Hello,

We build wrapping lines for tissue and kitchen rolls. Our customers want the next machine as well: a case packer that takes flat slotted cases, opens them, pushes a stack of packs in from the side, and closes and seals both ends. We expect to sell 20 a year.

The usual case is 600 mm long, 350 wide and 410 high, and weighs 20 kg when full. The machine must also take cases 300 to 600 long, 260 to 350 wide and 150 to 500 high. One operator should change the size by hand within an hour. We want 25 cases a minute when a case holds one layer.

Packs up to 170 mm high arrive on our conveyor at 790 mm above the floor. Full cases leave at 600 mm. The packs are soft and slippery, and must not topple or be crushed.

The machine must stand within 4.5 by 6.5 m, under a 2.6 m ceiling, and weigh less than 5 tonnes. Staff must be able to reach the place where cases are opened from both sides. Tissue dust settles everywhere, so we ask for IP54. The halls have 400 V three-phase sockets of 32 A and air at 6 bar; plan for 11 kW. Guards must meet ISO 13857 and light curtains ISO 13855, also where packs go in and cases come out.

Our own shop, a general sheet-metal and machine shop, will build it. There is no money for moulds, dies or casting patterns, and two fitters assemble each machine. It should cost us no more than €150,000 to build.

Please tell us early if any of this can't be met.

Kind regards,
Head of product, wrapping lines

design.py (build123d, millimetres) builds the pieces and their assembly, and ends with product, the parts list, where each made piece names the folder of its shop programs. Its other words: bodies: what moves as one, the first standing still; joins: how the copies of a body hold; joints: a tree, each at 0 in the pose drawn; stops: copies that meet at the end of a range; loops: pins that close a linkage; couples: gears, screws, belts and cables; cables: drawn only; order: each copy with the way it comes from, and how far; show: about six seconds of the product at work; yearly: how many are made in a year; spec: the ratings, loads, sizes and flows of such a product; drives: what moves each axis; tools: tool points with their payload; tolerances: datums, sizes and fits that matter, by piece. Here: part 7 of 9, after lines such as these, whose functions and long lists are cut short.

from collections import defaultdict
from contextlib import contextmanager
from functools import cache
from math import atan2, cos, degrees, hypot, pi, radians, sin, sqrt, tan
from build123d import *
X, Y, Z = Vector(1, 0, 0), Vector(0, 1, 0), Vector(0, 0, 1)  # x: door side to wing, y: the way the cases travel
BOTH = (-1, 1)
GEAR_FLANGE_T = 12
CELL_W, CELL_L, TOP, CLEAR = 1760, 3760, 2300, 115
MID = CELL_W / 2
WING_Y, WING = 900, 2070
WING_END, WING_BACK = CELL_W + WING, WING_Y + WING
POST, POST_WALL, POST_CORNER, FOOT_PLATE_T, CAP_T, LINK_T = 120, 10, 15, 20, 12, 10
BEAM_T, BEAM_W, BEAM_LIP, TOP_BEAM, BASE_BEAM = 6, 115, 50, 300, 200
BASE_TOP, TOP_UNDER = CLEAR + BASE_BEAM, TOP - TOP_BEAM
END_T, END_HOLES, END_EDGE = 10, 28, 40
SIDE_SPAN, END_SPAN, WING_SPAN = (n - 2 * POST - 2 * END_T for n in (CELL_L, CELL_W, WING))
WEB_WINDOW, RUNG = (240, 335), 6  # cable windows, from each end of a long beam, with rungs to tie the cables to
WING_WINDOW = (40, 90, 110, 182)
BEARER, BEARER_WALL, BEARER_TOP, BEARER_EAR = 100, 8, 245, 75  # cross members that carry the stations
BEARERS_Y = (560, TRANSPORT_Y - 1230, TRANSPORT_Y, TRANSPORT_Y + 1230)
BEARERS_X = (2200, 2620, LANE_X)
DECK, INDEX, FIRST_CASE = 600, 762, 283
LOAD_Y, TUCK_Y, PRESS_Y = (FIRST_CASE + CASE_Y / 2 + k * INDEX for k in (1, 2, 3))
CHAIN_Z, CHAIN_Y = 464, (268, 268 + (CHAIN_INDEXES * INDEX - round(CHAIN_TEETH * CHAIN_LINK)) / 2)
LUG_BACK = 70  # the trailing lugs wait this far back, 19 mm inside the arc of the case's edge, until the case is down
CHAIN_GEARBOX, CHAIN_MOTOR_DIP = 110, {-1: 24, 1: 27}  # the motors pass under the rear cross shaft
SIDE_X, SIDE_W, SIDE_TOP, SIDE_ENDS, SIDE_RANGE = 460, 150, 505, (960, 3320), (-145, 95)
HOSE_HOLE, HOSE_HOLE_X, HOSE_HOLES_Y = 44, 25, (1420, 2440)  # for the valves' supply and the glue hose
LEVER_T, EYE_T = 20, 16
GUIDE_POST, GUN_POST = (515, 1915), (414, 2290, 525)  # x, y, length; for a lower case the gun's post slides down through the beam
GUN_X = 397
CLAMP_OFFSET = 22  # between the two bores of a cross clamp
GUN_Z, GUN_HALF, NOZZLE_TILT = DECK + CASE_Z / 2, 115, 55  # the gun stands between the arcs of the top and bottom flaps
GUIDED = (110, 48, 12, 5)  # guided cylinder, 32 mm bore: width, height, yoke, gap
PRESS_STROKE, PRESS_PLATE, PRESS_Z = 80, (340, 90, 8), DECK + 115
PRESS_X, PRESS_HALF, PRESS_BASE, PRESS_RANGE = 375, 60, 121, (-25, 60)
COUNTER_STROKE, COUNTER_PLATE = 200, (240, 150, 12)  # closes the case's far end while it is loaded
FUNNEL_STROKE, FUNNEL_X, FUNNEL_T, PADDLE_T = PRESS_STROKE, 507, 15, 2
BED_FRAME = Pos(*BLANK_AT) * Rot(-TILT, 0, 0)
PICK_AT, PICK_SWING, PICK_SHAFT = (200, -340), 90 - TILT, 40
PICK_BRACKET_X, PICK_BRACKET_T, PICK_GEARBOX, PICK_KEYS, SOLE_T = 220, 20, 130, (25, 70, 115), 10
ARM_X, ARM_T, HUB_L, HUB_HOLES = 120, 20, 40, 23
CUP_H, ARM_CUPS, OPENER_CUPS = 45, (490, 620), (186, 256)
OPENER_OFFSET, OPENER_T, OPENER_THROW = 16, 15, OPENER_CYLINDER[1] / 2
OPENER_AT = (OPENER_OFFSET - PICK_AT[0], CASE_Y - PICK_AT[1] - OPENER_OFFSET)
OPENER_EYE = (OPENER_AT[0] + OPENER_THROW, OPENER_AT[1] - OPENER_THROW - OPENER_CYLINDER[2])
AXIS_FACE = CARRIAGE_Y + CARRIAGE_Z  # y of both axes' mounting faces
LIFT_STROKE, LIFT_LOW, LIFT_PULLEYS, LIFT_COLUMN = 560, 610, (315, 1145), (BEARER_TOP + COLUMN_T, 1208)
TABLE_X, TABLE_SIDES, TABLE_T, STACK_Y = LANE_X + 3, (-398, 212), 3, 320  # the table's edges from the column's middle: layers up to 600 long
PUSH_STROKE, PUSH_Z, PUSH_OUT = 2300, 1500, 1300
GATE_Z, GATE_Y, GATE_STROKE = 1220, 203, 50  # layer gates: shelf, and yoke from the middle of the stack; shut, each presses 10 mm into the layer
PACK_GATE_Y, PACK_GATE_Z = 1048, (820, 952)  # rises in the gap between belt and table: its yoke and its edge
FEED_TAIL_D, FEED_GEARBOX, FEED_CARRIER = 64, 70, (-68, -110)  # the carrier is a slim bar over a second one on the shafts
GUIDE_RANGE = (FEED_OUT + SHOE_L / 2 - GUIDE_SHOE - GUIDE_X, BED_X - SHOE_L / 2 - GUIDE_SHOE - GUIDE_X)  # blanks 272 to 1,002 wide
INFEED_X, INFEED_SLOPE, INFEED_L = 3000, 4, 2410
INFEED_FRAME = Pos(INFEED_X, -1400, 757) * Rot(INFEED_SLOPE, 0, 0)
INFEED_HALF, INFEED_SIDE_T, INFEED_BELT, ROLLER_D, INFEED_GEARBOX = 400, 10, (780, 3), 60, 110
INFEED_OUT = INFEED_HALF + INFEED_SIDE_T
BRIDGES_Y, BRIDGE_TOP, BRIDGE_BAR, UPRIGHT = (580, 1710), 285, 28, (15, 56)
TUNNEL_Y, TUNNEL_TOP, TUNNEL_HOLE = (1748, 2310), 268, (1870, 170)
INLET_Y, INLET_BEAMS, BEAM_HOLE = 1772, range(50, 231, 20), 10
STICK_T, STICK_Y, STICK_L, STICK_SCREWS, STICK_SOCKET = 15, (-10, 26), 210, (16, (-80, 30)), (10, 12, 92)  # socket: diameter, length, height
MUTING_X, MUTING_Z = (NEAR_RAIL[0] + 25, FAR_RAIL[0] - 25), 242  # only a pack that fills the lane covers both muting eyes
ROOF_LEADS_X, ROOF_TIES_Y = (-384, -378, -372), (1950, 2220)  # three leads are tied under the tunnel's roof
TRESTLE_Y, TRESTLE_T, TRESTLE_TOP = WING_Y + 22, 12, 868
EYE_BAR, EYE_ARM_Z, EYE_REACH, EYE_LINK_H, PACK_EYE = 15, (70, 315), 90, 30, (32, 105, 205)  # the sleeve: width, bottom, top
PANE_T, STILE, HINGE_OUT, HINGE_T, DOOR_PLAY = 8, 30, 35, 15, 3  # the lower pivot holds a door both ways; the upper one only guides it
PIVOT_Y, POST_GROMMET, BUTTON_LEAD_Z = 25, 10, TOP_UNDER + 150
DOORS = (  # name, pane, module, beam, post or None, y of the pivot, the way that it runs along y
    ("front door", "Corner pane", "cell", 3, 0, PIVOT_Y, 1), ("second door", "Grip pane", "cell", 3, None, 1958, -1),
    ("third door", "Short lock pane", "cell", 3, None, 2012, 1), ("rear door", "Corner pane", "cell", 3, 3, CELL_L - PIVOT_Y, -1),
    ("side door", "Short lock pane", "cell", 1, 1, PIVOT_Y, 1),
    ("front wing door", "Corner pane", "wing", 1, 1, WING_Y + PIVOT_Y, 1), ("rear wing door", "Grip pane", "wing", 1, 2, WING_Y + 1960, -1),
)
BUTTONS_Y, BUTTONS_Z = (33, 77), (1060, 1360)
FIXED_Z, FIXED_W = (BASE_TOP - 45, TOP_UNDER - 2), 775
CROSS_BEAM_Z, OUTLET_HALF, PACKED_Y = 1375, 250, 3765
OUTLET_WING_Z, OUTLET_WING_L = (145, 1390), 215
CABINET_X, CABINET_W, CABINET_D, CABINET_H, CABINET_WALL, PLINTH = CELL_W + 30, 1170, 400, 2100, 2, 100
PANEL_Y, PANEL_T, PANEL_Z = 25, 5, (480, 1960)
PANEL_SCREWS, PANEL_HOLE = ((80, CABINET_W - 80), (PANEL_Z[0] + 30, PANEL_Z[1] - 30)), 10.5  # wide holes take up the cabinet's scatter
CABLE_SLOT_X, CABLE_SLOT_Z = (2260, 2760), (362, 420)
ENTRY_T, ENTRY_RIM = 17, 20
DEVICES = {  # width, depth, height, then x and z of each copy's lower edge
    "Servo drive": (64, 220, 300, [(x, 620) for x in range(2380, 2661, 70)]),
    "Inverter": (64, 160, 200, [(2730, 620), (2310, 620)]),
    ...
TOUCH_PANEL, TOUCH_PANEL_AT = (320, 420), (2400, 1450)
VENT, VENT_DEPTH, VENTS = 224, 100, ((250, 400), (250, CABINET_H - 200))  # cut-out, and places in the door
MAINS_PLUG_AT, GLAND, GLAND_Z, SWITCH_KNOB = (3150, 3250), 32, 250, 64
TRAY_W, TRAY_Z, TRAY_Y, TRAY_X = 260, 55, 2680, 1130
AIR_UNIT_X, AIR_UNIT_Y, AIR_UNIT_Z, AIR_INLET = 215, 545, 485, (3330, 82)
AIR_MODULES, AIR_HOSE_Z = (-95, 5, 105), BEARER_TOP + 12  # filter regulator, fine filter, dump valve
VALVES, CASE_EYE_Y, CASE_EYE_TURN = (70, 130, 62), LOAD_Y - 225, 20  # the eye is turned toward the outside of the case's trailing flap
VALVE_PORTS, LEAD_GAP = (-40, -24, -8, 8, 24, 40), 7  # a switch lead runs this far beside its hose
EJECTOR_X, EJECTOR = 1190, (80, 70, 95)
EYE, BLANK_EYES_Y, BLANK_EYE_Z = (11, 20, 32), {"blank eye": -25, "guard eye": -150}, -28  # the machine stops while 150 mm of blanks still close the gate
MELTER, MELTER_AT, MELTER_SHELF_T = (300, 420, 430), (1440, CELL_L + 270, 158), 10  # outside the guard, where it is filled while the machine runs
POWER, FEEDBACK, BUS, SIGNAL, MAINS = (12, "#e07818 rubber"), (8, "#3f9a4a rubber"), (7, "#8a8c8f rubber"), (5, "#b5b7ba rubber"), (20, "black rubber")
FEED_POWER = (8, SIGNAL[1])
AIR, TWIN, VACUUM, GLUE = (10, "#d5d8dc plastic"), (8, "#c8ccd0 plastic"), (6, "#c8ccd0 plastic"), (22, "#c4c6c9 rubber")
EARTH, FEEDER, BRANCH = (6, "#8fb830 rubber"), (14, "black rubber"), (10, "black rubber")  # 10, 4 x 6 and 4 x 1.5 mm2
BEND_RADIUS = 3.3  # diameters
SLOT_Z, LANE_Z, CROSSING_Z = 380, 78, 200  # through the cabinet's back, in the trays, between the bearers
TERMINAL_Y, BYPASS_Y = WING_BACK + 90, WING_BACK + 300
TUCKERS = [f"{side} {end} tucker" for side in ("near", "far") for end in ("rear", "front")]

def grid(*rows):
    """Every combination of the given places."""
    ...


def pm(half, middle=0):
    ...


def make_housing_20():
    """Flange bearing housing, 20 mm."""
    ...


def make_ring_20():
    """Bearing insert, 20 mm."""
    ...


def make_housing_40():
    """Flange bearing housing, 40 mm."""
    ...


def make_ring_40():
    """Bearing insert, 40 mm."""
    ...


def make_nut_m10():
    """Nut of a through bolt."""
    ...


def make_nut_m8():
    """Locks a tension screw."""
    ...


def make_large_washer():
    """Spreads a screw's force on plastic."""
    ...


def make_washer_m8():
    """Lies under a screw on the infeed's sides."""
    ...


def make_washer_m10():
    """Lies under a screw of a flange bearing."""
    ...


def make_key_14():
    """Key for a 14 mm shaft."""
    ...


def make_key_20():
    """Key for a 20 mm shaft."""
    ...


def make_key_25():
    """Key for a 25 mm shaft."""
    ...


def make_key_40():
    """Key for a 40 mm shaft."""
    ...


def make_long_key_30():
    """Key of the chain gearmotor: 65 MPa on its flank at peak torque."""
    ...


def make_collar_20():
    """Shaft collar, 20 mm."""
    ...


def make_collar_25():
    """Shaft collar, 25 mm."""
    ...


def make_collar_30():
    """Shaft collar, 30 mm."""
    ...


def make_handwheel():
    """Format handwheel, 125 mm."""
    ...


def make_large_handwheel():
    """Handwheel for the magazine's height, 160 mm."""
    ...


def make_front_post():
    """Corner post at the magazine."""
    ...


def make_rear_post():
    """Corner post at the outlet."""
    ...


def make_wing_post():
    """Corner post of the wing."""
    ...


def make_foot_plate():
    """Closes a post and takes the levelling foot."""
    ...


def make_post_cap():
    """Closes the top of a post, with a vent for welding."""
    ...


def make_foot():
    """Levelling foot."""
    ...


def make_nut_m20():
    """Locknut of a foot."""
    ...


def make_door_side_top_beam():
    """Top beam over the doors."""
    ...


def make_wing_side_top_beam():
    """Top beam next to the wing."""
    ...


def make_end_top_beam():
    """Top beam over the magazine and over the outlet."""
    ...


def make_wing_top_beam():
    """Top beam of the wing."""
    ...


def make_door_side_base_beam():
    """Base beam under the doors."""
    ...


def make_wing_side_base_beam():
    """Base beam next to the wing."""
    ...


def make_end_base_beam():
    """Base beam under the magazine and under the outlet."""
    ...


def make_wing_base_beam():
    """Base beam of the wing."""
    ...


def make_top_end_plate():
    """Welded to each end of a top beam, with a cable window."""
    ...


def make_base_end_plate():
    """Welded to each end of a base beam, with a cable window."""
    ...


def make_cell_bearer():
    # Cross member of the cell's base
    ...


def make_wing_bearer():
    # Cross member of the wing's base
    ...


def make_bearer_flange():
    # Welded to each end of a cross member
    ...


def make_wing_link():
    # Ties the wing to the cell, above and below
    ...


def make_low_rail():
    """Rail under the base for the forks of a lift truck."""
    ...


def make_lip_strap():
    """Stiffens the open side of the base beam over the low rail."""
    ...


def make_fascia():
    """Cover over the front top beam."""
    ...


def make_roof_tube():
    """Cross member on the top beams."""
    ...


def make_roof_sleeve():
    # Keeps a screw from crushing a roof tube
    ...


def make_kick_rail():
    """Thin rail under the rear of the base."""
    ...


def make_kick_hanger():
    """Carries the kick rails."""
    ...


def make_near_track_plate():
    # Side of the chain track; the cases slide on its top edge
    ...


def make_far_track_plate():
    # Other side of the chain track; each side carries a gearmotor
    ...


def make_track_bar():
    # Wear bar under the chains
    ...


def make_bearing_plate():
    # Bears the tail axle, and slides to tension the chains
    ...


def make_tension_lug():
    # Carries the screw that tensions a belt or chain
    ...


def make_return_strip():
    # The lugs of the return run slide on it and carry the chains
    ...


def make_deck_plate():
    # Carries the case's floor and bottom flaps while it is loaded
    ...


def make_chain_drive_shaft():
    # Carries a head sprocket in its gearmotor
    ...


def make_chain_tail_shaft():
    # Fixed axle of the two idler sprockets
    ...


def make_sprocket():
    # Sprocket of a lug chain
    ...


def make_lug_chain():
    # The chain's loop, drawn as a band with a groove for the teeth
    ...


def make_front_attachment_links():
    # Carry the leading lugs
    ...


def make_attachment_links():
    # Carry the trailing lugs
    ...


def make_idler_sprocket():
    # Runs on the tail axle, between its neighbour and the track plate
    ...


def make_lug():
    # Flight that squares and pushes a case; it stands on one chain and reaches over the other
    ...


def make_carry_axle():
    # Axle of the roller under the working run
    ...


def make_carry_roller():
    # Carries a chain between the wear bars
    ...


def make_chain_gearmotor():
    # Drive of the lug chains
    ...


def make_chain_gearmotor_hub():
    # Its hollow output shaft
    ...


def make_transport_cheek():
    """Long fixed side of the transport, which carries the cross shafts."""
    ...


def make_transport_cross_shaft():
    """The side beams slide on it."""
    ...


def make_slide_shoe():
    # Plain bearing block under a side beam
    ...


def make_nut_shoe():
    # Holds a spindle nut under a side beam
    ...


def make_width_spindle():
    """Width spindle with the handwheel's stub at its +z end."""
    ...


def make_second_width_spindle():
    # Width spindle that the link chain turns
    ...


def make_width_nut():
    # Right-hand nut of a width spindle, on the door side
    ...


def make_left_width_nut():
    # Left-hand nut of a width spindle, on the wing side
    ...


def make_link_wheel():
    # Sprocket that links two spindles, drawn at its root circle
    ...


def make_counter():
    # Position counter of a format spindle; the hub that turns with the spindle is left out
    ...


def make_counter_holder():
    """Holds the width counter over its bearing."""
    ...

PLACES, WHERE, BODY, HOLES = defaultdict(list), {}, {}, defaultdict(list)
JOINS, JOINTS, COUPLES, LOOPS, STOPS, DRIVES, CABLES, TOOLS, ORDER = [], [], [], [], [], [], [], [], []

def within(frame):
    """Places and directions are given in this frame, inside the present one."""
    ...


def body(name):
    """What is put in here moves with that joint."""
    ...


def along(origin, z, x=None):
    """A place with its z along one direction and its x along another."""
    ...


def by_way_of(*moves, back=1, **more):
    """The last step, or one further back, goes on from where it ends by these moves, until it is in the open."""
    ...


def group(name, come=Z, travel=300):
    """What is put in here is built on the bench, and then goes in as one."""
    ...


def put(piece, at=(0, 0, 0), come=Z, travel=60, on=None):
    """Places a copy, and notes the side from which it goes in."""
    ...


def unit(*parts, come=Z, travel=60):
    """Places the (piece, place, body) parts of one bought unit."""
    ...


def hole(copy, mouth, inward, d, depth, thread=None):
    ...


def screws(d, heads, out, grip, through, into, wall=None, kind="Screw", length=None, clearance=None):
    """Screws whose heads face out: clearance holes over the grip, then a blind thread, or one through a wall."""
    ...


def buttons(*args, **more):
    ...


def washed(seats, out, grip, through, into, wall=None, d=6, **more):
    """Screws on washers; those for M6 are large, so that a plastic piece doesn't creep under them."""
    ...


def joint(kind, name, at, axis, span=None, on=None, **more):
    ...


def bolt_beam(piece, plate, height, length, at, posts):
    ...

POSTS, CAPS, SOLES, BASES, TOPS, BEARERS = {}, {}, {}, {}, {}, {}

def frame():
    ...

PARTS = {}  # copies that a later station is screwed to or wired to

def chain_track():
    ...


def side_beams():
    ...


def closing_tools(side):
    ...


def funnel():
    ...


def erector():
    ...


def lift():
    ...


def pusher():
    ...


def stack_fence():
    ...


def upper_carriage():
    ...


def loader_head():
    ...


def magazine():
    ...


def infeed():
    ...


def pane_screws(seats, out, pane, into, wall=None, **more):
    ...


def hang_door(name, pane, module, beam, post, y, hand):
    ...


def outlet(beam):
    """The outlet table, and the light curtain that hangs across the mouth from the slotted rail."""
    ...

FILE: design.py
def fixed_guards():
    pane = put("Wing pane", (0, WING_Y, 0), -Y)
    for piece, x, inner, k in (("Near infeed pane", CELL_W + 92, INFEED_X - INFEED_OUT - 45, 0),
        ("Far infeed pane", WING_END - 92, INFEED_X + INFEED_OUT + 45, 1)):
        pane_screws(grid(x, WING_Y - PANE_T, (1270, 1610, 1950)), -Y, pane, POSTS["wing", k], POST_WALL)
        lower = put(piece, (0, WING_Y, 0), -Y)
        pane_screws(grid(x, WING_Y - PANE_T, (340, 740, 1130)), -Y, lower, POSTS["wing", k], POST_WALL)
        pane_screws([(inner, WING_Y - PANE_T, BASE_TOP - 28)], -Y, lower, BASES["wing", 0], BEAM_T)
        if k == 0:
            for backing_bar, at, columns, heights, wall in (("Infeed stile", (inner, WING_Y + STILE / 2, 0), inner, (340, 740, 1130), None),
                ("Pane rail", (0, WING_Y, 0), (x + 230, x + 460), GATE_Z - 68, 10)):
                bar = put(backing_bar, at, Y, 20)
                if not wall:
                    by_way_of(X * -60, Y * 101)
                buttons(6, grid(columns, WING_Y - BEAM_T, GATE_Z - 32), -Y, BEAM_T, PARTS["wing cross bar"], bar, wall)
                pane_screws(grid(columns, WING_Y - PANE_T, heights), -Y, lower, bar, wall)
    rows = (340, 880, 1420, 1950)
    for at, out, run, module in (((WING_END - 92, WING_BACK, 0), Y, -X, "wing"), ((CELL_W, CELL_L - 40, 0), X, -Y, "cell")):
        at = Vector(at)
        with group(f"{module} fixed pane", out, 50):
            pane, edge = put("Fixed pane", along(at + out * (PANE_T / 2), Z, run)), at + run * (FIXED_W - 50)
            pane_screws([edge + out * PANE_T + Z * z for z in rows], out, pane, put("Pane stile", along(edge - out * (STILE / 2), Z, out), -out))
        pane_screws([at + out * PANE_T + Z * z for z in rows], out, pane, POSTS[module, 2], POST_WALL)
        for z, beams in ((BASE_TOP - 28, BASES), (TOP - 28, TOPS)):
            pane_screws([at + out * PANE_T + run * d + Z * z for d in (350, 680)], out, pane, beams[module, 2 if module == "wing" else 1], BEAM_T)
    pane = put("Gap pane", (CELL_W, 0, 0), X, 30)
    for z, beams in ((BASE_TOP - 28, BASES), (TOP - 28, TOPS)):
        pane_screws(grid(CELL_W + PANE_T, pm(25, WING_Y - 62), z), X, pane, beams["cell", 1], BEAM_T)
    beam = bolt_beam("Rear cross beam", "Top end plate", TOP_BEAM, END_SPAN, Pos(0, CELL_L, CROSS_BEAM_Z) * Rot(0, 0, -90) * Pos(0, POST),
        (POSTS["cell", 3], POSTS["cell", 2]))
    outlet(beam)
    lip = CROSS_BEAM_Z + TOP_BEAM - 28
    for x, run, k in ((0, X, 3), (CELL_W, -X, 2)):
        at = Vector(x, CELL_L + PANE_T, 0)
        pane = put("Outlet pane", along(at - Y * (PANE_T / 2), Z, run), Y, OUTLET_WING_L + 20)
        pane_screws([at + run * 88 + Z * z for z in rows], Y, pane, POSTS["cell", k], POST_WALL)
        for inward, z, into in ((MID - 100, BASE_TOP - 28, BASES["cell", 2]), (520, lip, beam)):
            pane_screws([at + run * inward + Z * z], Y, pane, into, BEAM_T)
        with within(along((x, CELL_L, sum(OUTLET_WING_Z) / 2), Z * run.X, run)):
            wing = put("Outlet wing", come=Y)
            screws(8, grid(40, 6, pm(520)), Y, 6, wing, POSTS["cell", k], POST_WALL)
    pane = put("Outlet top pane", (0, CELL_L, 0), Y)
    pane_screws(grid(pm(240, MID), CELL_L + PANE_T, lip), Y, pane, beam, BEAM_T)


def earth(name, at, into, wall):
    with within(at):
        PARTS[name] = put("Earth lug", travel=20)
        screws(6, [(0, 0, 2)], Z, 2, PARTS[name], into, wall)
        by_way_of(Z * 30)


def cabinet():
    earth("wing earth", Pos(2150, WING_BACK - 75, BASE_TOP), BASES["wing", 2], BEAM_T)
    earth("cell earth", Pos(CELL_W - 75, 2790, BASE_TOP), BASES["cell", 1], BEAM_T)
    with within(Pos(0, WING_BACK, 0)):
        box = put("Cabinet", (CABINET_X, 0, 0), Y)
        screws(8, grid(CELL_W + POST / 2, CABINET_WALL, (420, CABINET_H - 50)), Y, CABINET_WALL, box, POSTS["wing", 3], POST_WALL)
        by_way_of(X * 60)
        screws(6, grid((2100, 2500, 2850), CABINET_WALL, BASE_TOP - 28), Y, CABINET_WALL, box, BASES["wing", 2], BEAM_T, clearance=7.5)
        rim = grid(pm(200, sum(CABLE_SLOT_X) / 2) + (sum(CABLE_SLOT_X) / 2,), CABINET_WALL, (CABLE_SLOT_Z[0] - ENTRY_RIM / 2, CABLE_SLOT_Z[1] + ENTRY_RIM / 2))
        screws(5, rim, Y, CABINET_WALL, box, put("Cable entry", come=-Y, travel=130), length=12)
        with within(along((CABINET_X + CABINET_W, MAINS_PLUG_AT[1] - WING_BACK, GLAND_Z), X)):
            put("Cable gland", travel=20)
            hole(put("Gland nut", (0, 0, -CABINET_WALL - 7), -Z, 20), Z * -CABINET_WALL, -Z, GLAND, 7, "through")
        by_way_of(X * -80, Y * 200)
        face = PANEL_Y + PANEL_T
        with group("mounting plate", Y, CABINET_D):
            plate = put("Mounting plate", (CABINET_X, 0, 0))
            for name, (_, _, height, places) in DEVICES.items():
                for x, z in places:
                    if name == "Isolator":
                        axis = along((x, face, z + height / 2), Y)
                        housing, handle = unit((name, (x, face, z)), ("Isolator handle", axis, "main switch"), come=Y)
                        joint("hinge", "main switch", axis.position, Y, (0, 90), holds_by=[housing, handle])
                    else:
                        housing = put(name, (x, face, z), Y)
                    screws(5, grid(x, face + 3, (z - 10, z + height + 10)), Y, 3, housing, plate, PANEL_T)
        washed([(CABINET_X + x, face, z) for x, z in grid(*PANEL_SCREWS)], Y, PANEL_T, (), box, d=8, length=20)
        with group("cabinet door", Y, 100), within(Pos(0, CABINET_D, 0)):
            door = put("Cabinet door", (CABINET_X, 0, 0))
            (x, z), (w, h) = TOUCH_PANEL_AT, TOUCH_PANEL
            PARTS["panel"] = put("Touch panel", (x, 20, z), Y, 80)
            screws(5, grid(pm(w / 2 - 12, x), 32, pm(h / 2 - 12, z)), Y, 12, PARTS["panel"], door)
            for x, z in VENTS:
                buttons(4, grid(pm(VENT / 2 + 9, CABINET_X + x), 30, pm(VENT / 2 + 9, z)), Y, 10, put("Filter fan", (CABINET_X + x, 20, z), Y, 110), door)
            earth("door earth", along((2860, 0, 1300), -Y, -X), door, None)
        screws(6, grid((CABINET_X + 16, CABINET_X + CABINET_W - 16), CABINET_D + 20, (400, CABINET_H - 300)), Y, 20, door, box, 20)
    put("Mains plug", (*MAINS_PLUG_AT, 0))


def valve_block(name, at, seat, wall):
    with within(at):
        PARTS[name + " valves"] = put("Valve block", travel=130)
        screws(5, grid(0, pm(VALVES[1] / 2 - 10), 26), Z, 26, PARTS[name + " valves"], seat, wall)
        by_way_of(Z * 100)


def services():
    under = BEARER_TOP - BEARER
    long = put("Long tray", (TRAY_X, 420, 0), -Z, 30)
    for y in BEARERS_Y[:3]:
        screws(6, grid(pm(TRAY_W / 2 + 20, TRAY_X), y, under - 2), -Z, 2, long, BEARERS[y], BEARER_WALL)
    cross = put("Cross tray", Pos(CELL_W - 300, TRAY_Y, 0) * Rot(0, 0, -90), -Z, 30)
    screws(6, grid((CELL_W - 85, CELL_W - 25), pm(TRAY_W / 2 + 20, TRAY_Y), CLEAR - 2), -Z, 2, cross, BASES["cell", 1], BEAM_T)
    with within(Pos(AIR_UNIT_X, AIR_UNIT_Y, BEARER_TOP)):
        bracket = put("Air bracket", (0, 0, 6), travel=100)
        screws(8, grid((25, 56), pm(28, BEARERS_Y[0] - AIR_UNIT_Y), 6), Z, 6, bracket, BEARERS[BEARERS_Y[0]], BEARER_WALL)
        PARTS["air unit"] = put("Air unit", (-6, 0, AIR_UNIT_Z - BEARER_TOP), -X, 10)
        by_way_of(Z * 6)
        screws(8, grid(-76, pm(155), AIR_UNIT_Z - BEARER_TOP), -X, 70, PARTS["air unit"], bracket, 6)
    with within(Pos(34, AIR_INLET[0], 0)):
        with group("air inlet", -X, 120):
            bracket = put("Inlet bracket", (0, 0, CLEAR))
            PARTS["air inlet"] = put("Air coupling", along((-4, 0, AIR_INLET[1]), -X), -X)
            screws(4, grid(-9, pm(19), AIR_INLET[1]), -X, 5, PARTS["air inlet"], bracket, 4)
        screws(6, grid(30, pm(45), CLEAR - 4), -Z, 4, bracket, BASES["cell", 3], BEAM_T)
    for side, name in zip(BOTH, ("near side", "far side")):
        with body(name):
            valve_block(name, Pos(MID + side * SIDE_X, HOSE_HOLES_Y[0] + 130, SIDE_TOP), PARTS[name], BEAM_T)
    with body("near side"), within(Pos(MID - SIDE_X, CASE_EYE_Y, SIDE_TOP) * Rot(0, 0, CASE_EYE_TURN)):
        PARTS["case eye"] = put("Case eye", travel=100)
        screws(5, grid(0, pm(21), 6), Z, 6, PARTS["case eye"], PARTS["near side"], BEAM_T)
    valve_block("erector", Pos(1330, BEARERS_Y[0], BEARER_TOP) * Rot(0, 0, 90), BEARERS[BEARERS_Y[0]], BEARER_WALL)
    valve_block("wing", Pos(BEARERS_X[1], 1700, BEARER_TOP), BEARERS[BEARERS_X[1]], BEARER_WALL)
    with within(Pos(EJECTOR_X, BEARERS_Y[0], BEARER_TOP)):
        screws(5, grid(pm(EJECTOR[0] / 2 + 7), 0, 6), Z, 6, put("Vacuum ejector", travel=130), BEARERS[BEARERS_Y[0]], BEARER_WALL)
    x, y, z = MELTER_AT
    with group("melter shelf", Y, 130):
        shelf, foot_y = put("Melter shelf", (x, 0, 0)), y + MELTER[1] / 2 + 65
        hole(shelf, Vector(x, foot_y, z), -Z, 16, MELTER_SHELF_T, "through")
        put("Stand foot", (x, foot_y, 0), -Z, 140)
        put("Nut M16", (x, foot_y, z), travel=130)
    screws(8, grid(pm(120, x), CELL_L - BEAM_W + BEAM_T + MELTER_SHELF_T, (z + 40, z + 75)), Y, MELTER_SHELF_T, shelf, BASES["cell", 2], BEAM_T)
    screws(8, grid(pm(120, x), pm(MELTER[1] / 2 + 15, y), z + 6), Z, 6, put("Melter", MELTER_AT), shelf, MELTER_SHELF_T)

def cases():
    guides = {name: GUIDE_RANGE[1] for name in ("near guide", "far guide")}
    for piece, frame, on, out, travel, first, way_in in (
        ("Blank", BED_FRAME, "bed", -Y, 1250, guides, (280, Z * 1100)),
        ("Open case", Pos(MID, LOAD_Y, DECK), "front lugs", Z, 330, None, (330, Y * -INDEX)),
        ("Packed case", Pos(MID, PACKED_Y, DECK), "frame", Y, 900, None, None),
    ):
        with within(frame):
            slide = joint("slide", piece.lower(), (0, 0, 0), out, (0, travel), on, loose=True, **({"after": first} if first else {}))
            put(piece, come=out, travel=way_in[0] if way_in else travel, on=slide)
            if way_in:
                by_way_of(way_in[1])


frame()
with within(Pos(MID, 0, 0)):
    chain_track()
    side_beams()
upper_carriage()
with within(Pos(MID, 0, SIDE_TOP)):
    closing_tools(-1)
    closing_tools(1)
with within(Pos(MID, 0, 0)):
    funnel()
lift()
pusher()
stack_fence()
with within(Pos(MID, 0, 0)):
    loader_head()
magazine()
erector()
infeed()
fixed_guards()
services()
cabinet()
cases()
for door in DOORS:
    hang_door(*door)


def cable(kind, *route):
    """A cable round its corners. A name in the route is the body that carries it from there on; between two bodies it hangs in a free loop."""
    d, finish = kind
    corners, on = [], "frame"
    for item in route:
        if isinstance(item, str):
            on = item
        else:
            corners.append((on, Vector(item)))
    ways = [(b - a).normalized() for (_, a), (_, b) in zip(corners, corners[1:])]
    through = [(*corners[0], ways[0])]
    for (before, _), (on, corner), (after, _), w0, w1 in zip(corners, corners[1:], corners[2:], ways, ways[1:]):
        back = BEND_RADIUS * d * tan(radians(w0.get_angle(w1)) / 2)
        through += [(on, corner - w0 * back, w0)] * (before == on) + [(on, corner + w1 * back, w1)] * (after == on)
    through.append((*corners[-1], ways[-1]))
    CABLES.append({"d": d, "finish": finish, "through": [[on, [round(c, 2) for c in p], [round(c, 4) + 0.0 for c in w]] for on, p, w in through]})


def air_line(side, *route):
    """A cylinder's twin hose, and beside it the lead of its two end switches; or a gun's air hose and solenoid lead."""
    shift = Vector(side, 1, -1) * LEAD_GAP
    spots = [k for k, item in enumerate(route) if not isinstance(item, str)]
    beside = [item if isinstance(item, str) else Vector(item) + shift for item in route]
    for end, before in ((spots[0], spots[1]), (spots[-1], spots[-2])):
        inward = (Vector(route[end]) - Vector(route[before])).normalized()
        beside[end] -= inward * shift.dot(inward)
    cable(TWIN, *route)
    cable(SIGNAL, *beside)


def terminal(copy, at, out, lead=70):
    """The last corner before a socket, and the socket, from their place on a piece."""
    return [(WHERE[copy] * Pos(Vector(at) + out * d)).position for d in (lead, 0)]


def placed(frame, *points):
    return [(frame * Pos(*p)).position for p in points]


def from_device(name, k, dx, y):
    """From the lower terminals of a cabinet device, through the back wall, to y in the wing."""
    x, z = DEVICES[name][3][k]
    x += dx
    if z == DEVICES["Servo drive"][3][0][1]:
        return [(x, TERMINAL_Y, z), (x, TERMINAL_Y, SLOT_Z), (x, y, SLOT_Z)]
    slot_x = min(max(x, CABLE_SLOT_X[0] + 25 + dx), CABLE_SLOT_X[1] - 66)
    return [(x, TERMINAL_Y, z), (x, TERMINAL_Y, z - 90), (x, BYPASS_Y, z - 90), (slot_x, BYPASS_Y, SLOT_Z + 22), (slot_x, y, SLOT_Z + 22)]


def to_cell(name, k, dx, lane, y):
    """On through the cross tray and along the cell to y, in lane 0 to 8."""
    route = from_device(name, k, dx, TRAY_Y - 100 + 25 * lane)
    x, lane_y, _ = route[-1]
    lane_x = TRAY_X + 107 - 25 * lane
    return route + [(x, lane_y, LANE_Z), (lane_x, lane_y, LANE_Z), (lane_x, y, LANE_Z)]


def jumper(kind, a, b, rise):
    """A loop between the upper terminals of two cabinet devices, each (name, copy, offset)."""
    tops = [Vector(DEVICES[name][3][k][0] + dx, TERMINAL_Y, DEVICES[name][3][k][1] + DEVICES[name][2]) for name, k, dx in (a, b)]
    high = max(p.Z for p in tops) + rise
    cable(kind, tops[0], *[(p.X, p.Y, high) for p in tops], tops[1])


def wire_cabinet():
    (x, y), side = MAINS_PLUG_AT, CABINET_X + CABINET_W
    isolator_x, isolator_z = DEVICES["Isolator"][3][0]
    cable(MAINS, (x, y, 37), (side + 110, y, 37), (side + 110, y, GLAND_Z), (isolator_x + 50, y, GLAND_Z), (isolator_x + 50, TERMINAL_Y, 420),
        (isolator_x + 50, TERMINAL_Y, isolator_z))
    for k, name in enumerate(("wing earth", "cell earth", "door earth")):
        lead, socket = terminal(PARTS[name], (28, 0, 4.6), X, 50)
        x, slot_x, low = isolator_x - 36 + 10 * k, CABLE_SLOT_X[0] + 30 - 10 * k, isolator_z - 40
        onward = [(slot_x, BYPASS_Y + 30, SLOT_Z), (slot_x, lead.Y, SLOT_Z)] if k < 2 else []
        cable(EARTH, (x, TERMINAL_Y + 30, isolator_z), (x, TERMINAL_Y + 30, low), (x, BYPASS_Y + 30, low), *onward, *[(CELL_W + 30, lead.Y, SLOT_Z)] * (k == 1),
            lead, socket)
    (second_x, coil_z), (first_x, _) = DEVICES["Contactor"][3]
    (aux_x, breaker_z), (supply_x, supply_z) = DEVICES["Breaker row"][3][2], DEVICES["Power supply"][3][0]
    jumper(FEEDER, ("Isolator", 0, -40), ("Contactor", 1, 14), 70)
    cable(FEEDER, *[(x, TERMINAL_Y, coil_z - drop) for x, drop in ((first_x + 14, 0), (first_x + 14, 60), (second_x - 14, 60), (second_x - 14, 0))])
    for x in (second_x, aux_x):
        cable(FEEDER, (x, TERMINAL_Y, coil_z + DEVICES["Contactor"][2]), (x, TERMINAL_Y, breaker_z))
    jumper(FEEDER, ("Breaker row", 0, 50), ("Breaker row", 1, -50), 60)
    branches = [(x - 6, x - 6, z + DEVICES[name][2], 1000) for name in ("Servo drive", "Inverter") for x, z in DEVICES[name][3]]
    for start, x, top, level in branches + [(aux_x - 45, supply_x + 20, supply_z + DEVICES["Power supply"][2], 1360)]:
        cable(BRANCH, (start, TERMINAL_Y, breaker_z), (start, TERMINAL_Y, breaker_z - 50), (start, BYPASS_Y - 50, breaker_z - 50), (x, BYPASS_Y - 50, level),
            (x, TERMINAL_Y + 20, level), (x, TERMINAL_Y + 20, top))
    jumper(BUS, ("Power supply", 0, -20), ("Controller", 0, 90), 60)
    jumper(BUS, ("Controller", 0, -90), ("Safety controller", 0, 30), 60)
    (safe_x, safe_z), half = DEVICES["Safety controller"][3][0], DEVICES["Contactor"][0] / 2
    safe_top, back_y = safe_z + DEVICES["Safety controller"][2], TERMINAL_Y - 30
    cable(SIGNAL, (safe_x, TERMINAL_Y, safe_top), (safe_x, TERMINAL_Y, coil_z + 60), (second_x - half, TERMINAL_Y, coil_z + 60))
    cable(SIGNAL, (safe_x + 12, back_y, safe_top), (safe_x + 12, back_y, coil_z - 90), (first_x + 70, back_y, coil_z - 90), (first_x + 70, back_y, coil_z + 60),
        (first_x + half, back_y, coil_z + 60))
    tops = [Vector(x, TERMINAL_Y + 50, z + DEVICES[name][2]) for name in ("Servo drive", "Inverter") for x, z in DEVICES[name][3]]
    starts = [Vector(safe_x - 40, TERMINAL_Y + 50, safe_z)] + [top + X * 15 for top in tops]
    for start, top in zip(starts, tops):  # safe torque off, from drive to drive
        cable(SIGNAL, start, (start.X, start.Y, 960), (top.X - 15, top.Y, 960), top - X * 15)
    for (x, z), end, dx in zip(VENTS, (1, -1), (30, 15)):
        fan, level = Vector(CABINET_X + x, WING_BACK + CABINET_D - 70, z + end * (VENT / 2 - 1)), supply_z - 25 - dx
        cable(SIGNAL, (supply_x + dx, TERMINAL_Y, supply_z), (supply_x + dx, TERMINAL_Y, level), (supply_x + dx, fan.Y, level), (fan.X, fan.Y, level), fan)
    x, z = DEVICES["Inverter"][3][1]
    cable(SIGNAL, (x + 10, back_y, DEVICES["Controller"][3][0][1]), (x + 10, back_y, z + DEVICES["Inverter"][2]))
    x, z = DEVICES["Controller"][3][0]
    cable(BUS, (x + 60, TERMINAL_Y, z + 130), (x + 60, TERMINAL_Y, TOUCH_PANEL_AT[1] - 90), (x + 60, WING_BACK + CABINET_D - 40, TOUCH_PANEL_AT[1] - 90))
    cable(SIGNAL, (x + 100, TERMINAL_Y - 30, z), (x + 100, TERMINAL_Y - 30, DEVICES["Servo drive"][3][2][1] + DEVICES["Servo drive"][2]))
    for k in range(4):
        jumper(SIGNAL, ("Servo drive", k, 15), ("Servo drive", k + 1, -15), 35)
    jumper(SIGNAL, ("Servo drive", 4, 15), ("Inverter", 0, -15), 35)


def wire_motors():
    for n, (kind, back) in enumerate(((POWER, 62), (FEEDBACK, 22))):
        dx = 30 * n - 15
        for word, k, lane, y in (("", 0, 8 - n, CHAIN_Y[1] - 420), ("second ", 2, 6.5 + n, CHAIN_Y[1] - 197 - 35 * n)):
            lead, socket = terminal(PARTS[word + "chain motor"], (70, CHAIN_GEARBOX / 2 + 300 - back, GEAR_FLANGE_T + CHAIN_GEARBOX / 2), X)
            route = to_cell("Servo drive", k, dx, lane, y)
            cable(kind, *route, (route[-1][0], route[-1][1], lead.Z), lead, socket)
        lead, socket = terminal(PARTS["pick motor"], (70, PICK_GEARBOX / 2 + 310 - back, GEAR_FLANGE_T + PICK_GEARBOX / 2), X)
        cable(kind, *to_cell("Servo drive", 1, dx, 1 - n, socket.Y), lead, socket)
        lead, socket = terminal(PARTS["lift motor"], (0, -62, back - 360), -Y, 110 - 50 * n)
        y = 1960 - 50 * n
        cable(kind, *from_device("Servo drive", 3, dx, y), (lead.X, y, SLOT_Z), (lead.X, y, lead.Z), lead, socket)
        lead, socket = terminal(PARTS["pusher motor"], (0, -62, back - 360), -Y)
        cable(kind, *from_device("Servo drive", 4, dx, 2100 + 50 * n), (lead.X + 20 * n, 2100 + 50 * n, SLOT_Z), (lead.X + 20 * n, lead.Y, SLOT_Z),
            lead + X * (20 * n), socket)
    lead, socket = terminal(PARTS["infeed motor"], (0, INFEED_GEARBOX / 2 + 100, GEAR_FLANGE_T + INFEED_GEARBOX / 2 + 96), Z)
    cable(POWER, *from_device("Inverter", 0, 0, 2250), (lead.X, 2250, SLOT_Z), (lead.X, lead.Y, SLOT_Z), lead, socket)
    lead, socket = terminal(PARTS["feed motor"], (0, FEED_GEARBOX / 2 + 100, GEAR_FLANGE_T + FEED_GEARBOX / 2 + 77), Z)
    cable(FEED_POWER, *to_cell("Inverter", 1, 0, 6, 220), (MID, 60, LANE_Z), (MID, -180, LANE_Z), (MID, -180, 400), (MID, -120, 520), "bed",
        (lead.X, -200, 590), (lead.X, lead.Y, lead.Z - 90), lead, socket)
    for name, device_name, dx, lane, x in (("blank eye", "Controller", -60, 5.5, MID - 50), ("guard eye", "Safety controller", 28, 4.5, MID - 30)):
        lead, socket = terminal(PARTS[name], (EYE[0] / 2, 0, -EYE[2] / 2), -Z)
        cable(SIGNAL, *to_cell(device_name, 0, dx, lane, 200), (x, 20, LANE_Z), (x, -180, LANE_Z), (x, -180, 400), (x, -120, 520), "bed", (x, lead.Y, 590), lead, socket)


def pipe_melter():
    """Power, bus and the pump's air."""
    x, y, z = MELTER_AT
    side = x - MELTER[0] / 2
    for kind, name, k, dx, lane, at in ((POWER, "Breaker row", 2, 30, -0.5, y + 120), (BUS, "Controller", 0, 25, 0.5, y + 150)):
        route = to_cell(name, k, dx, lane, at)
        cable(kind, *route, (route[-1][0], at, z + 60), (side, at, z + 60))
    port = (AIR_UNIT_X - 40, AIR_UNIT_Y + 175, AIR_UNIT_Z)
    cable(AIR, port, (port[0], 850, port[2]), (port[0], 850, 135), (port[0], 3200, 135), (side - 260, 3200, 135), (side - 180, 3200, 115),
        (side + 40, 3200, 105), (side + 40, y + 190, 105),
        (side - 60, y + 190, 105), (side - 60, y + 190, z + 60), (side, y + 190, z + 60))


def pipe_side(side, name):
    """Supply, bus, glue and the cylinders' hoses of one side beam."""
    x = lambda across_mid: MID + side * across_mid
    word, block_y, port_z, hole_x = name.split()[0], HOSE_HOLES_Y[0] + 130, SIDE_TOP + 44, SIDE_X + HOSE_HOLE_X
    rise = lambda at, y: [(x(at - 160), y, CROSSING_Z), (x(at - 160), y, 330), name, (x(at), y, 330), (x(at), y, SIDE_TOP + 48),
        (x(at - 8), block_y - 42, SIDE_TOP + 48)]
    port, y = (AIR_UNIT_X - 55, AIR_UNIT_Y + 175, AIR_UNIT_Z + 15 * side), HOSE_HOLES_Y[0] + 8
    drop, level = 815 + 15 * side, AIR_HOSE_Z + 8 + 8 * side
    cable(AIR, port, (port[0], drop, port[2]), (port[0], drop, level), (port[0], y + 60 * side - 90, level), (port[0], y + 60 * side, CROSSING_Z),
        (x(hole_x - 160) - 110, y + 60 * side, CROSSING_Z),
        *rise(hole_x + 6, y))
    route = to_cell("Controller", 0, -85 if side < 0 else -5, 5 if side < 0 else 2, y - 18)
    cable(BUS, *route, (route[-1][0], y - 18, CROSSING_Z - 40), *rise(hole_x - 8, y - 18))
    outer = SIDE_X + VALVES[0] / 2
    lanes = [x(outer + 50 + 16 * k) for k in range(4)]
    leave = lambda port, lane: [name, (x(outer), block_y + VALVE_PORTS[port], port_z), (lane, block_y + VALVE_PORTS[port], port_z)]
    for k, end in enumerate(("rear", "front")):
        tool = f"{word} {end} tucker"
        _, socket = terminal(PARTS[tool], (29, 0, EYE_T / 2), Z)
        air_line(side, *leave(5 - k, lanes[k]), (lanes[k], socket.Y - 45, port_z), (lanes[k], socket.Y, socket.Z), f"{tool} barrel",
            (socket.X + side * 15, socket.Y, socket.Z))
    y, z = GUN_POST[1] - CLAMP_OFFSET - 6, GUN_Z - 75
    air_line(side, *leave(3, lanes[2]), (lanes[2], y, port_z), (lanes[2], y, z), (x(GUN_X - 80), y, z))
    port, y = (x(PRESS_X + 30), PRESS_Y - GUIDED[0] / 2, PRESS_Z + 12), PRESS_Y - 230
    air_line(side, *leave(2, lanes[3]), (lanes[3], y - 40, port_z), f"{word} press slide", (port[0], y + 40, port[2]), port)
    y = LOAD_Y + GUIDED[0] / 2
    if side < 0:
        air_line(side, *leave(1, lanes[0]), (lanes[0], y + 60, port_z), (lanes[0], y + 60, PRESS_Z), (lanes[0], y, PRESS_Z))
        cable(SIGNAL, *leave(0, x(outer + 30)), (x(outer + 30), CASE_EYE_Y + 60, port_z), *terminal(PARTS["case eye"], (-16, 0, 150), -X, 50))
    else:
        air_line(side, *leave(0, x(FUNNEL_X + 80)), (x(FUNNEL_X + 80), y, port_z))
    lead, socket = terminal(PARTS[name + " gun"], (70, 0, 46), -Z, 170)
    outlet_x, y, z, lane = MELTER_AT[0] - MELTER[0] / 2, MELTER_AT[1] - 20 * side, MELTER_AT[2] + 60, MID + 245 + 15 * side
    cable(GLUE, (outlet_x, y, z), (lane, y, z), (lane, CELL_L + 70, 100), (lane, 3380, 100), (lane, 3150, 185), (x(hole_x), 2680, 185), name,
        (x(hole_x), HOSE_HOLES_Y[1], 260), (x(hole_x), HOSE_HOLES_Y[1], 620), (lead.X, lead.Y, 620), lead, socket)


def pipe_erector():
    block, port_z = WHERE[PARTS["erector valves"]].position, BEARER_TOP + 44
    rear, front = block.Y + VALVES[0] / 2, block.Y - VALVES[0] / 2
    port = (AIR_UNIT_X - 25, AIR_UNIT_Y + 175, AIR_UNIT_Z - 15)
    cable(AIR, port, (port[0], 790, port[2]), (port[0], 790, CROSSING_Z), (block.X + 30, 790, CROSSING_Z), (block.X + 30, 690, BEARER_TOP + 13),
        (block.X + 30, rear, BEARER_TOP + 13))
    route = to_cell("Controller", 0, 65, 3, 740)
    cable(BUS, *route, (route[-1][0], 740, BEARER_TOP + 13), (block.X - 30, 680, BEARER_TOP + 13), (block.X - 30, rear, BEARER_TOP + 13))
    for kind, y in zip((AIR, SIGNAL), pm(18, block.Y)):
        cable(kind, (block.X - VALVES[1] / 2, y, BEARER_TOP + 17), (EJECTOR_X + EJECTOR[0] / 2, y, BEARER_TOP + 17))
    for side, name in zip(BOTH, ("near opener", "far opener")):
        on_arm = lambda *points: placed(BED_FRAME, *[(side * x, y, z) for x, y, z in points])
        cup_y, cups_z = CUP_H - 9, [PICK_AT[1] + z for z in ARM_CUPS] + [PICK_AT[1] + OPENER_AT[1] + z for z in OPENER_CUPS]
        barrel_at = (ARM_X + ARM_T + OPENER_T + 1 + EYE_T / 2 + 19.5, PICK_AT[0] + OPENER_EYE[0], PICK_AT[1] + OPENER_EYE[1] + 29)
        inner, outer, shift = ARM_X + ARM_T / 2 - 9, ARM_X + ARM_T / 2 + 9, ARM_T / 2 + 1 + OPENER_T / 2
        for k, (kind, x, rest) in enumerate((
            (TWIN, 165, [*on_arm((165, 190, -250), (215, 130, -80), (215, *barrel_at[1:])), f"{name} barrel", *on_arm(barrel_at)]),
            (VACUUM, 98, on_arm((98, 250, -210), (130, 215, -130), (130, 140, 110), (90, 100, cups_z[0]), (90, cup_y, cups_z[0]), (inner, cup_y, cups_z[0]))),
        )):
            n = 2 * k + (side > 0)
            start = EJECTOR_X - 20 * side if kind == VACUUM else block.X - VALVE_PORTS[n]
            lane, y, turn = MID + 165 - 15 * n, 26 + 20 * k, 425 + 16 * n
            route = [(start, front, port_z), (start, turn, port_z), (lane, turn, BASE_TOP + 14), (lane, y + 60, BASE_TOP + 14),
                (MID + side * (x - 30), y, BASE_TOP + 14), "pick arm", *on_arm((x, 270, -290)), *rest]
            if kind == VACUUM:
                cable(kind, *route)
            else:
                air_line(side, *route)
        for a, b, x0, x1, loop, second in ((0, 1, outer, outer, 175, "pick arm"), (1, 2, inner, inner + shift, 85, name),
            (2, 3, outer + shift, outer + shift, 195, name)):
            cable(VACUUM, name if a == 2 else "pick arm", *on_arm((x0, cup_y, cups_z[a]), (loop, cup_y, cups_z[a])), second,
                *on_arm((loop, cup_y, cups_z[b]), (x1, cup_y, cups_z[b])))


def pipe_wing():
    block, port_z, base_z = WHERE[PARTS["wing valves"]].position, BEARER_TOP + 44, BEARER_TOP + 13
    left, right, over, gate_z = block.X - VALVES[0] / 2, block.X + VALVES[0] / 2, CELL_W - 168, GATE_Z + GUIDED[1] / 2
    inlet, unit_x = (52, *AIR_INLET), AIR_UNIT_X - 39
    cable((14, AIR[1]), inlet, (unit_x, *AIR_INLET), (unit_x, AIR_UNIT_Y - 250, AIR_INLET[1]), (unit_x, AIR_UNIT_Y - 250, AIR_UNIT_Z),
        (unit_x, AIR_UNIT_Y - 175, AIR_UNIT_Z))
    port = (AIR_UNIT_X - 25, AIR_UNIT_Y + 175, AIR_UNIT_Z + 15)
    cable(AIR, port, (port[0], 830, port[2]), (port[0], 830, AIR_HOSE_Z), (port[0], 1480, AIR_HOSE_Z), (port[0], 1560, CROSSING_Z),
        (over, 1560, CROSSING_Z), (over, 1560, 340), (left - 150, 1560, 340),
        (left - 80, block.Y - 30, base_z), (left, block.Y - 30, base_z))
    route = from_device("Controller", 0, 100, block.Y + 30)
    cable(BUS, *route, (route[-1][0], block.Y + 30, base_z), (left, block.Y + 30, base_z))
    x, y = TABLE_X - GUIDED[0] / 2, GATE_Y + 60
    air_line(1, (right, block.Y - 24, port_z), (2960, block.Y - 24, port_z), (2960, block.Y - 24, gate_z), (2960, LOAD_Y + y, gate_z), (x, LOAD_Y + y, gate_z))
    air_line(1, (left, block.Y - 8, port_z), (2480, block.Y - 8, port_z), (2480, 1110, port_z), (2480, 1022, 380), (2480, 1022, gate_z),
        (2480, LOAD_Y - y, gate_z), (x, LOAD_Y - y, gate_z))
    y, z = TRESTLE_Y + (TRESTLE_T + GUIDED[1]) / 2, PACK_GATE_Z[0] - 60
    air_line(1, (right, block.Y - 40, port_z), (2730, block.Y - 40, port_z), (2730, 1110, port_z), (2730, y, 440), (2730, y, z), (x, y, z))
    for name, at, aside in (("layer eye", 8, 3400), ("gap eye", 18, 3410)):
        _, socket = terminal(PARTS[name], (EYE[0] / 2, 0, -EYE[2] / 2), -Z)
        cable(SIGNAL, socket, (socket.X, socket.Y, 330), (aside, AXIS_FACE + 100, 330), (aside, block.Y + at, 330), (right + 100, block.Y + at, 330),
            (right + 50, block.Y + at, base_z), (right, block.Y + at, base_z))
    gap = INFEED_OUT + 6
    x, y = INFEED_OUT + (UPRIGHT[0] + PACK_EYE[0]) / 2, BRIDGES_Y[0] + (UPRIGHT[1] + EYE_BAR) / 2 + EYE_REACH
    route = placed(INFEED_FRAME, (x, y, 120), (x + 25, y, 120), (x + 25, y, -20), (gap + 30, 1600, -20), (gap, 1680, -82), (gap, 2230, -82))
    cable(SIGNAL, *route, (route[-1].X, route[-1].Y, 340), (route[-1].X, block.Y + 30, 340), (right + 100, block.Y + 30, 340),
        (right + 50, block.Y + 30, base_z), (right, block.Y + 30, base_z))


def wire_guards():
    plug = lambda door, end, lead=60: terminal(PARTS[door], (34, 30 * end, 30), Y * end, lead)
    window_z, front_window, wing_window = TOP_UNDER + 137, POST + END_T + sum(WEB_WINDOW) / 2, WING_BACK - POST - END_T - sum(WING_WINDOW[:2]) / 2
    route = from_device("Safety controller", 0, 0, 2820)
    cable(BUS, *route, (1930, 2820, route[-1][2]), (1930, 2820, TOP_UNDER - 40), (1810, 2740, TOP_UNDER - 40), (1810, 2740, TOP_UNDER + 35),
        (CELL_W - 22, 2640, TOP_UNDER + 35), *plug("side door", -1))
    a, b = plug("side door", 1), plug("front door", -1)
    cable(BUS, *a[::-1], (a[0].X, front_window, window_z), (b[0].X, front_window, window_z), *b)
    for first, second in (("front door", "second door"), ("second door", "third door"), ("third door", "rear door"), ("rear wing door", "front wing door")):
        cable(BUS, plug(first, 1)[1], plug(second, -1)[1])
    route, end = from_device("Safety controller", 0, 12, 2835), plug("rear wing door", -1)
    cable(BUS, *route, (route[-1][0], 2835, 560), (3660, 2835, 560), (3660, wing_window, 700), (3660, wing_window, window_z), (end[0].X, wing_window, window_z),
        *end)
    for door, _, module, beam, post, y, hand in DOORS:
        if door + " buttons" in PARTS:
            lead, socket = terminal(PARTS[door + " buttons"], (0, 0, sum(BUTTONS_Z) / 2), -X, POST / 2)
            top, onward = terminal(PARTS[door], (34, 0, 185), Z, 40), Vector(lead.X, y + hand * 89, BUTTON_LEAD_Z)
            cable(SIGNAL, socket, lead, (lead.X, lead.Y, onward.Z), onward + Y * (hand * 300), *top)
    for side, dx, lane in ((-1, 52, 2.5), (1, 20, 1.5)):
        _, socket = terminal(PARTS["curtain", side], (0, STILE / 2, DECK), -Z)
        y = CELL_L - BEAM_W - 50
        route = to_cell("Safety controller", 0, dx, lane, y)
        cable(SIGNAL, *route, (route[-1][0], y, CROSSING_Z), (socket.X, y, CROSSING_Z), (socket.X, y, SLOT_Z), (socket.X, socket.Y, SLOT_Z), socket)
    route, valve = to_cell("Safety controller", 0, 40, 4, 680), (AIR_UNIT_X - 39, 680, AIR_UNIT_Z - 40)
    cable(SIGNAL, *route, (route[-1][0], 680, CROSSING_Z - 25), (valve[0], 680, CROSSING_Z - 25), valve)


def wire_inlet():
    """The inlet curtain's sticks and the muting eyes: along a wing bearer and behind the trestle, then up beside the infeed."""
    plug = lambda side: terminal(PARTS["inlet curtain", side], (STICK_T / 2, STICK_Y[1] + STICK_SOCKET[1], STICK_SOCKET[2]), Y, 30)
    roof, gap, level, ends = TUNNEL_TOP - 3, INFEED_OUT + 6, BASE_TOP + 24, []
    for k, x in enumerate(ROOF_LEADS_X):
        if k == 0:
            last = plug(-1)
        else:
            lead, socket = terminal(PARTS["muting eye", BOTH[k - 1]], (EYE[0] / 2, 0, -EYE[2] / 2), -Z, 22)
            last = [*placed(INFEED_FRAME, *grid((x, MUTING_X[k - 1] - EYE[2] / 2 - 22), INLET_Y + 60 + 10 * k, roof)), lead, socket]
        riser = (INFEED_X - INFEED_OUT - 18, TRESTLE_Y + 20 + 7 * k)
        ends.append([(*riser, level), (*riser, GATE_Z - 80), (INFEED_X + x, riser[1], GATE_Z - 80), (INFEED_X + x, WING_Y - 30, GATE_Z - 80),
            *placed(INFEED_FRAME, (x, ROOF_TIES_Y[1] + 20, roof), *[(x, ROOF_TIES_Y[0] - 20, roof)] * (k == 0)), *last])
    outside = placed(INFEED_FRAME, (gap, 2240, -72), (gap, 1920, -72))
    slit, y = INFEED_X + INFEED_OUT - 2, TRESTLE_Y + 41
    ends.append([(slit, y, level), (slit, outside[0].Y, level), *outside, *plug(1)])
    for k, (dx, end) in enumerate(zip((-20, -14, -8, 34), ends)):
        route, x, z = from_device("Safety controller", 0, dx, 2900), BEARERS_X[0] + BEARER / 2 + 3, BEARER_TOP - 20 - 6 * k
        slot_x = route[-1][0]
        cable(SIGNAL, *route, (slot_x, 2840, SLOT_Z + 40), (slot_x, 2540, SLOT_Z + 40), (x, 2340, z), (x, 1200, z), (x + 7 * k, 1050, level),
            (x + 7 * k, end[0][1], level), *end)


wire_cabinet()
wire_motors()
pipe_melter()
pipe_side(-1, "near side")
pipe_side(1, "far side")
pipe_erector()
pipe_wing()
wire_guards()
wire_inlet()


LAYER_LEVEL = 345  # the table is level with the belt
SHOW = [
    {"move": {"pusher": -PUSH_OUT, "feed": 40, "pick arm": 30, "lugs": -LUG_BACK}, "seconds": 0.5},  # the pocket opens
    {"move": {"pick arm": PICK_SWING, "near opener": 90, "far opener": 90, "lift": LAYER_LEVEL}, "seconds": 0.5},
    {"move": {"lugs": 0, "infeed": 580}, "seconds": 0.7},  # the trailing lug closes on the case that the cups still hold
    {"move": {"lift": LIFT_STROKE, "pack gate": GATE_STROKE, "near opener": 0, "far opener": 0}, "seconds": 0.4},
    {"move": {"front gate": GATE_STROKE, "rear gate": GATE_STROKE}, "seconds": 0.2},
    {"move": {"lift": LAYER_LEVEL, "pack gate": 0, "funnel": FUNNEL_STROKE}, "seconds": 0.3},
    {"move": {"infeed": 1160, "counter plate": COUNTER_STROKE}, "seconds": 0.7},
    {"move": {"front gate": 0, "rear gate": 0, "pack gate": GATE_STROKE}, "seconds": 0.2},
    {"move": {"lift": 0}, "seconds": 0.4},
    {"move": {"pusher": PUSH_STROKE - PUSH_OUT, **{name: 90 for name in TUCKERS}, "near press": PRESS_STROKE, "far press": PRESS_STROKE}, "seconds": 1.4},
    {"move": {"pusher": 0, "funnel": 0, "counter plate": 0, "near press": 0, "far press": 0}, "seconds": 0.4},
    {"move": {"lugs": 230, "front lugs": 230, "entry roller": 490}, "seconds": 0.3},  # the tuckers hold the flaps until the keepers have them
    {"move": {"lugs": 270, "front lugs": 270, "entry roller": 570, **{name: 0 for name in TUCKERS}}, "seconds": 0.3},
    {"move": {"lugs": INDEX, "front lugs": INDEX, "entry roller": 1620}, "seconds": 0.5},
    {"move": {"pick arm": 0, "pack gate": 0}, "seconds": 0.5},
]
# The pusher brakes at 3 m/s2, so that the stack stays on its plate: 1.4 s out and 0.8 s back. Erecting and indexing run while the
# next stack is built. A case of one layer takes 3.8 s, and the case that is set, of three layers, 6.6 s: 16 and 9 a minute, where 25 are asked for with one layer.
SPEC = {"grams": 3800000, "volts": 400, "watts": 11000, "ip": 54}


if __name__ == "__main__":
    assembly = Compound(children=[
        *[at * make_housing_20() for at in PLACES["Housing 20"]],  # Housing 20
        *[at * make_ring_20() for at in PLACES["Ring 20"]],  # Ring 20
        *[at * make_housing_40() for at in PLACES["Housing 40"]],  # Housing 40
        *[at * make_ring_40() for at in PLACES["Ring 40"]],  # Ring 40
        *[at * make_nut_m10() for at in PLACES["Nut M10"]],  # Nut M10
        *[at * make_nut_m8() for at in PLACES["Nut M8"]],  # Nut M8
        *[at * make_large_washer() for at in PLACES["Large washer"]],  # Large washer
        *[at * make_washer_m8() for at in PLACES["Washer M8"]],  # Washer M8
        *[at * make_washer_m10() for at in PLACES["Washer M10"]],  # Washer M10
        *[at * make_key_14() for at in PLACES["Key 14"]],  # Key 14
        *[at * make_key_20() for at in PLACES["Key 20"]],  # Key 20
        *[at * make_key_25() for at in PLACES["Key 25"]],  # Key 25

        *[at * make_key_40() for at in PLACES["Key 40"]],  # Key 40
        *[at * make_long_key_30() for at in PLACES["Long key 30"]],  # Long key 30
        *[at * make_collar_20() for at in PLACES["Collar 20"]],  # Collar 20
        *[at * make_collar_25() for at in PLACES["Collar 25"]],  # Collar 25
        *[at * make_collar_30() for at in PLACES["Collar 30"]],  # Collar 30
        *[at * make_handwheel() for at in PLACES["Handwheel"]],  # Handwheel
        *[at * make_large_handwheel() for at in PLACES["Large handwheel"]],  # Large handwheel
        *[at * make_front_post() for at in PLACES["Front post"]],  # Front post
        *[at * make_rear_post() for at in PLACES["Rear post"]],  # Rear post
        *[at * make_wing_post() for at in PLACES["Wing post"]],  # Wing post
        *[at * make_foot_plate() for at in PLACES["Foot plate"]],  # Foot plate
        *[at * make_post_cap() for at in PLACES["Post cap"]],  # Post cap
        *[at * make_foot() for at in PLACES["Foot"]],  # Foot
        *[at * make_nut_m20() for at in PLACES["Nut M20"]],  # Nut M20
        *[at * make_door_side_top_beam() for at in PLACES["Door side top beam"]],  # Door side top beam
        *[at * make_wing_side_top_beam() for at in PLACES["Wing side top beam"]],  # Wing side top beam
        *[at * make_end_top_beam() for at in PLACES["End top beam"]],  # End top beam
        *[at * make_wing_top_beam() for at in PLACES["Wing top beam"]],  # Wing top beam
        *[at * make_door_side_base_beam() for at in PLACES["Door side base beam"]],  # Door side base beam
        *[at * make_wing_side_base_beam() for at in PLACES["Wing side base beam"]],  # Wing side base beam
        *[at * make_end_base_beam() for at in PLACES["End base beam"]],  # End base beam
        *[at * make_wing_base_beam() for at in PLACES["Wing base beam"]],  # Wing base beam
        *[at * make_top_end_plate() for at in PLACES["Top end plate"]],  # Top end plate
        *[at * make_base_end_plate() for at in PLACES["Base end plate"]],  # Base end plate
        *[at * make_cell_bearer() for at in PLACES["Cell bearer"]],  # Cell bearer
        *[at * make_wing_bearer() for at in PLACES["Wing bearer"]],  # Wing bearer
        *[at * make_bearer_flange() for at in PLACES["Bearer flange"]],  # Bearer flange
        *[at * make_wing_link() for at in PLACES["Wing link"]],  # Wing link
        *[at * make_low_rail() for at in PLACES["Low rail"]],  # Low rail
        *[at * make_lip_strap() for at in PLACES["Lip strap"]],  # Lip strap
        *[at * make_fascia() for at in PLACES["Fascia"]],  # Fascia
        *[at * make_roof_tube() for at in PLACES["Roof tube"]],  # Roof tube
        *[at * make_roof_sleeve() for at in PLACES["Roof sleeve"]],  # Roof sleeve
        *[at * make_kick_rail() for at in PLACES["Kick rail"]],  # Kick rail
        *[at * make_kick_hanger() for at in PLACES["Kick hanger"]],  # Kick hanger
        *[at * make_near_track_plate() for at in PLACES["Near track plate"]],  # Near track plate
        *[at * make_far_track_plate() for at in PLACES["Far track plate"]],  # Far track plate
        *[at * make_track_bar() for at in PLACES["Track bar"]],  # Track bar
        *[at * make_bearing_plate() for at in PLACES["Bearing plate"]],  # Bearing plate
        *[at * make_tension_lug() for at in PLACES["Tension lug"]],  # Tension lug
        *[at * make_return_strip() for at in PLACES["Return strip"]],  # Return strip
        *[at * make_deck_plate() for at in PLACES["Deck plate"]],  # Deck plate
        *[at * make_chain_drive_shaft() for at in PLACES["Chain drive shaft"]],  # Chain drive shaft
        *[at * make_chain_tail_shaft() for at in PLACES["Chain tail shaft"]],  # Chain tail shaft
        *[at * make_sprocket() for at in PLACES["Sprocket"]],  # Sprocket
        *[at * make_lug_chain() for at in PLACES["Lug chain"]],  # Lug chain
        *[at * make_front_attachment_links() for at in PLACES["Front attachment links"]],  # Front attachment links
        *[at * make_attachment_links() for at in PLACES["Attachment links"]],  # Attachment links
        *[at * make_idler_sprocket() for at in PLACES["Idler sprocket"]],  # Idler sprocket
        *[at * make_lug() for at in PLACES["Lug"]],  # Lug
        *[at * make_carry_axle() for at in PLACES["Carry axle"]],  # Carry axle
        *[at * make_carry_roller() for at in PLACES["Carry roller"]],  # Carry roller
        *[at * make_chain_gearmotor() for at in PLACES["Chain gearmotor"]],  # Chain gearmotor
        *[at * make_chain_gearmotor_hub() for at in PLACES["Chain gearmotor hub"]],  # Chain gearmotor hub
        *[at * make_transport_cheek() for at in PLACES["Transport cheek"]],  # Transport cheek
        *[at * make_transport_cross_shaft() for at in PLACES["Transport cross shaft"]],  # Transport cross shaft
        *[at * make_slide_shoe() for at in PLACES["Slide shoe"]],  # Slide shoe
        *[at * make_nut_shoe() for at in PLACES["Nut shoe"]],  # Nut shoe
        *[at * make_width_spindle() for at in PLACES["Width spindle"]],  # Width spindle
        *[at * make_second_width_spindle() for at in PLACES["Second width spindle"]],  # Second width spindle
        *[at * make_width_nut() for at in PLACES["Width nut"]],  # Width nut
        *[at * make_left_width_nut() for at in PLACES["Left width nut"]],  # Left width nut
        *[at * make_link_wheel() for at in PLACES["Link wheel"]],  # Link wheel
        *[at * make_counter() for at in PLACES["Counter"]],  # Counter
        *[at * make_counter_holder() for at in PLACES["Counter holder"]],  # Counter holder
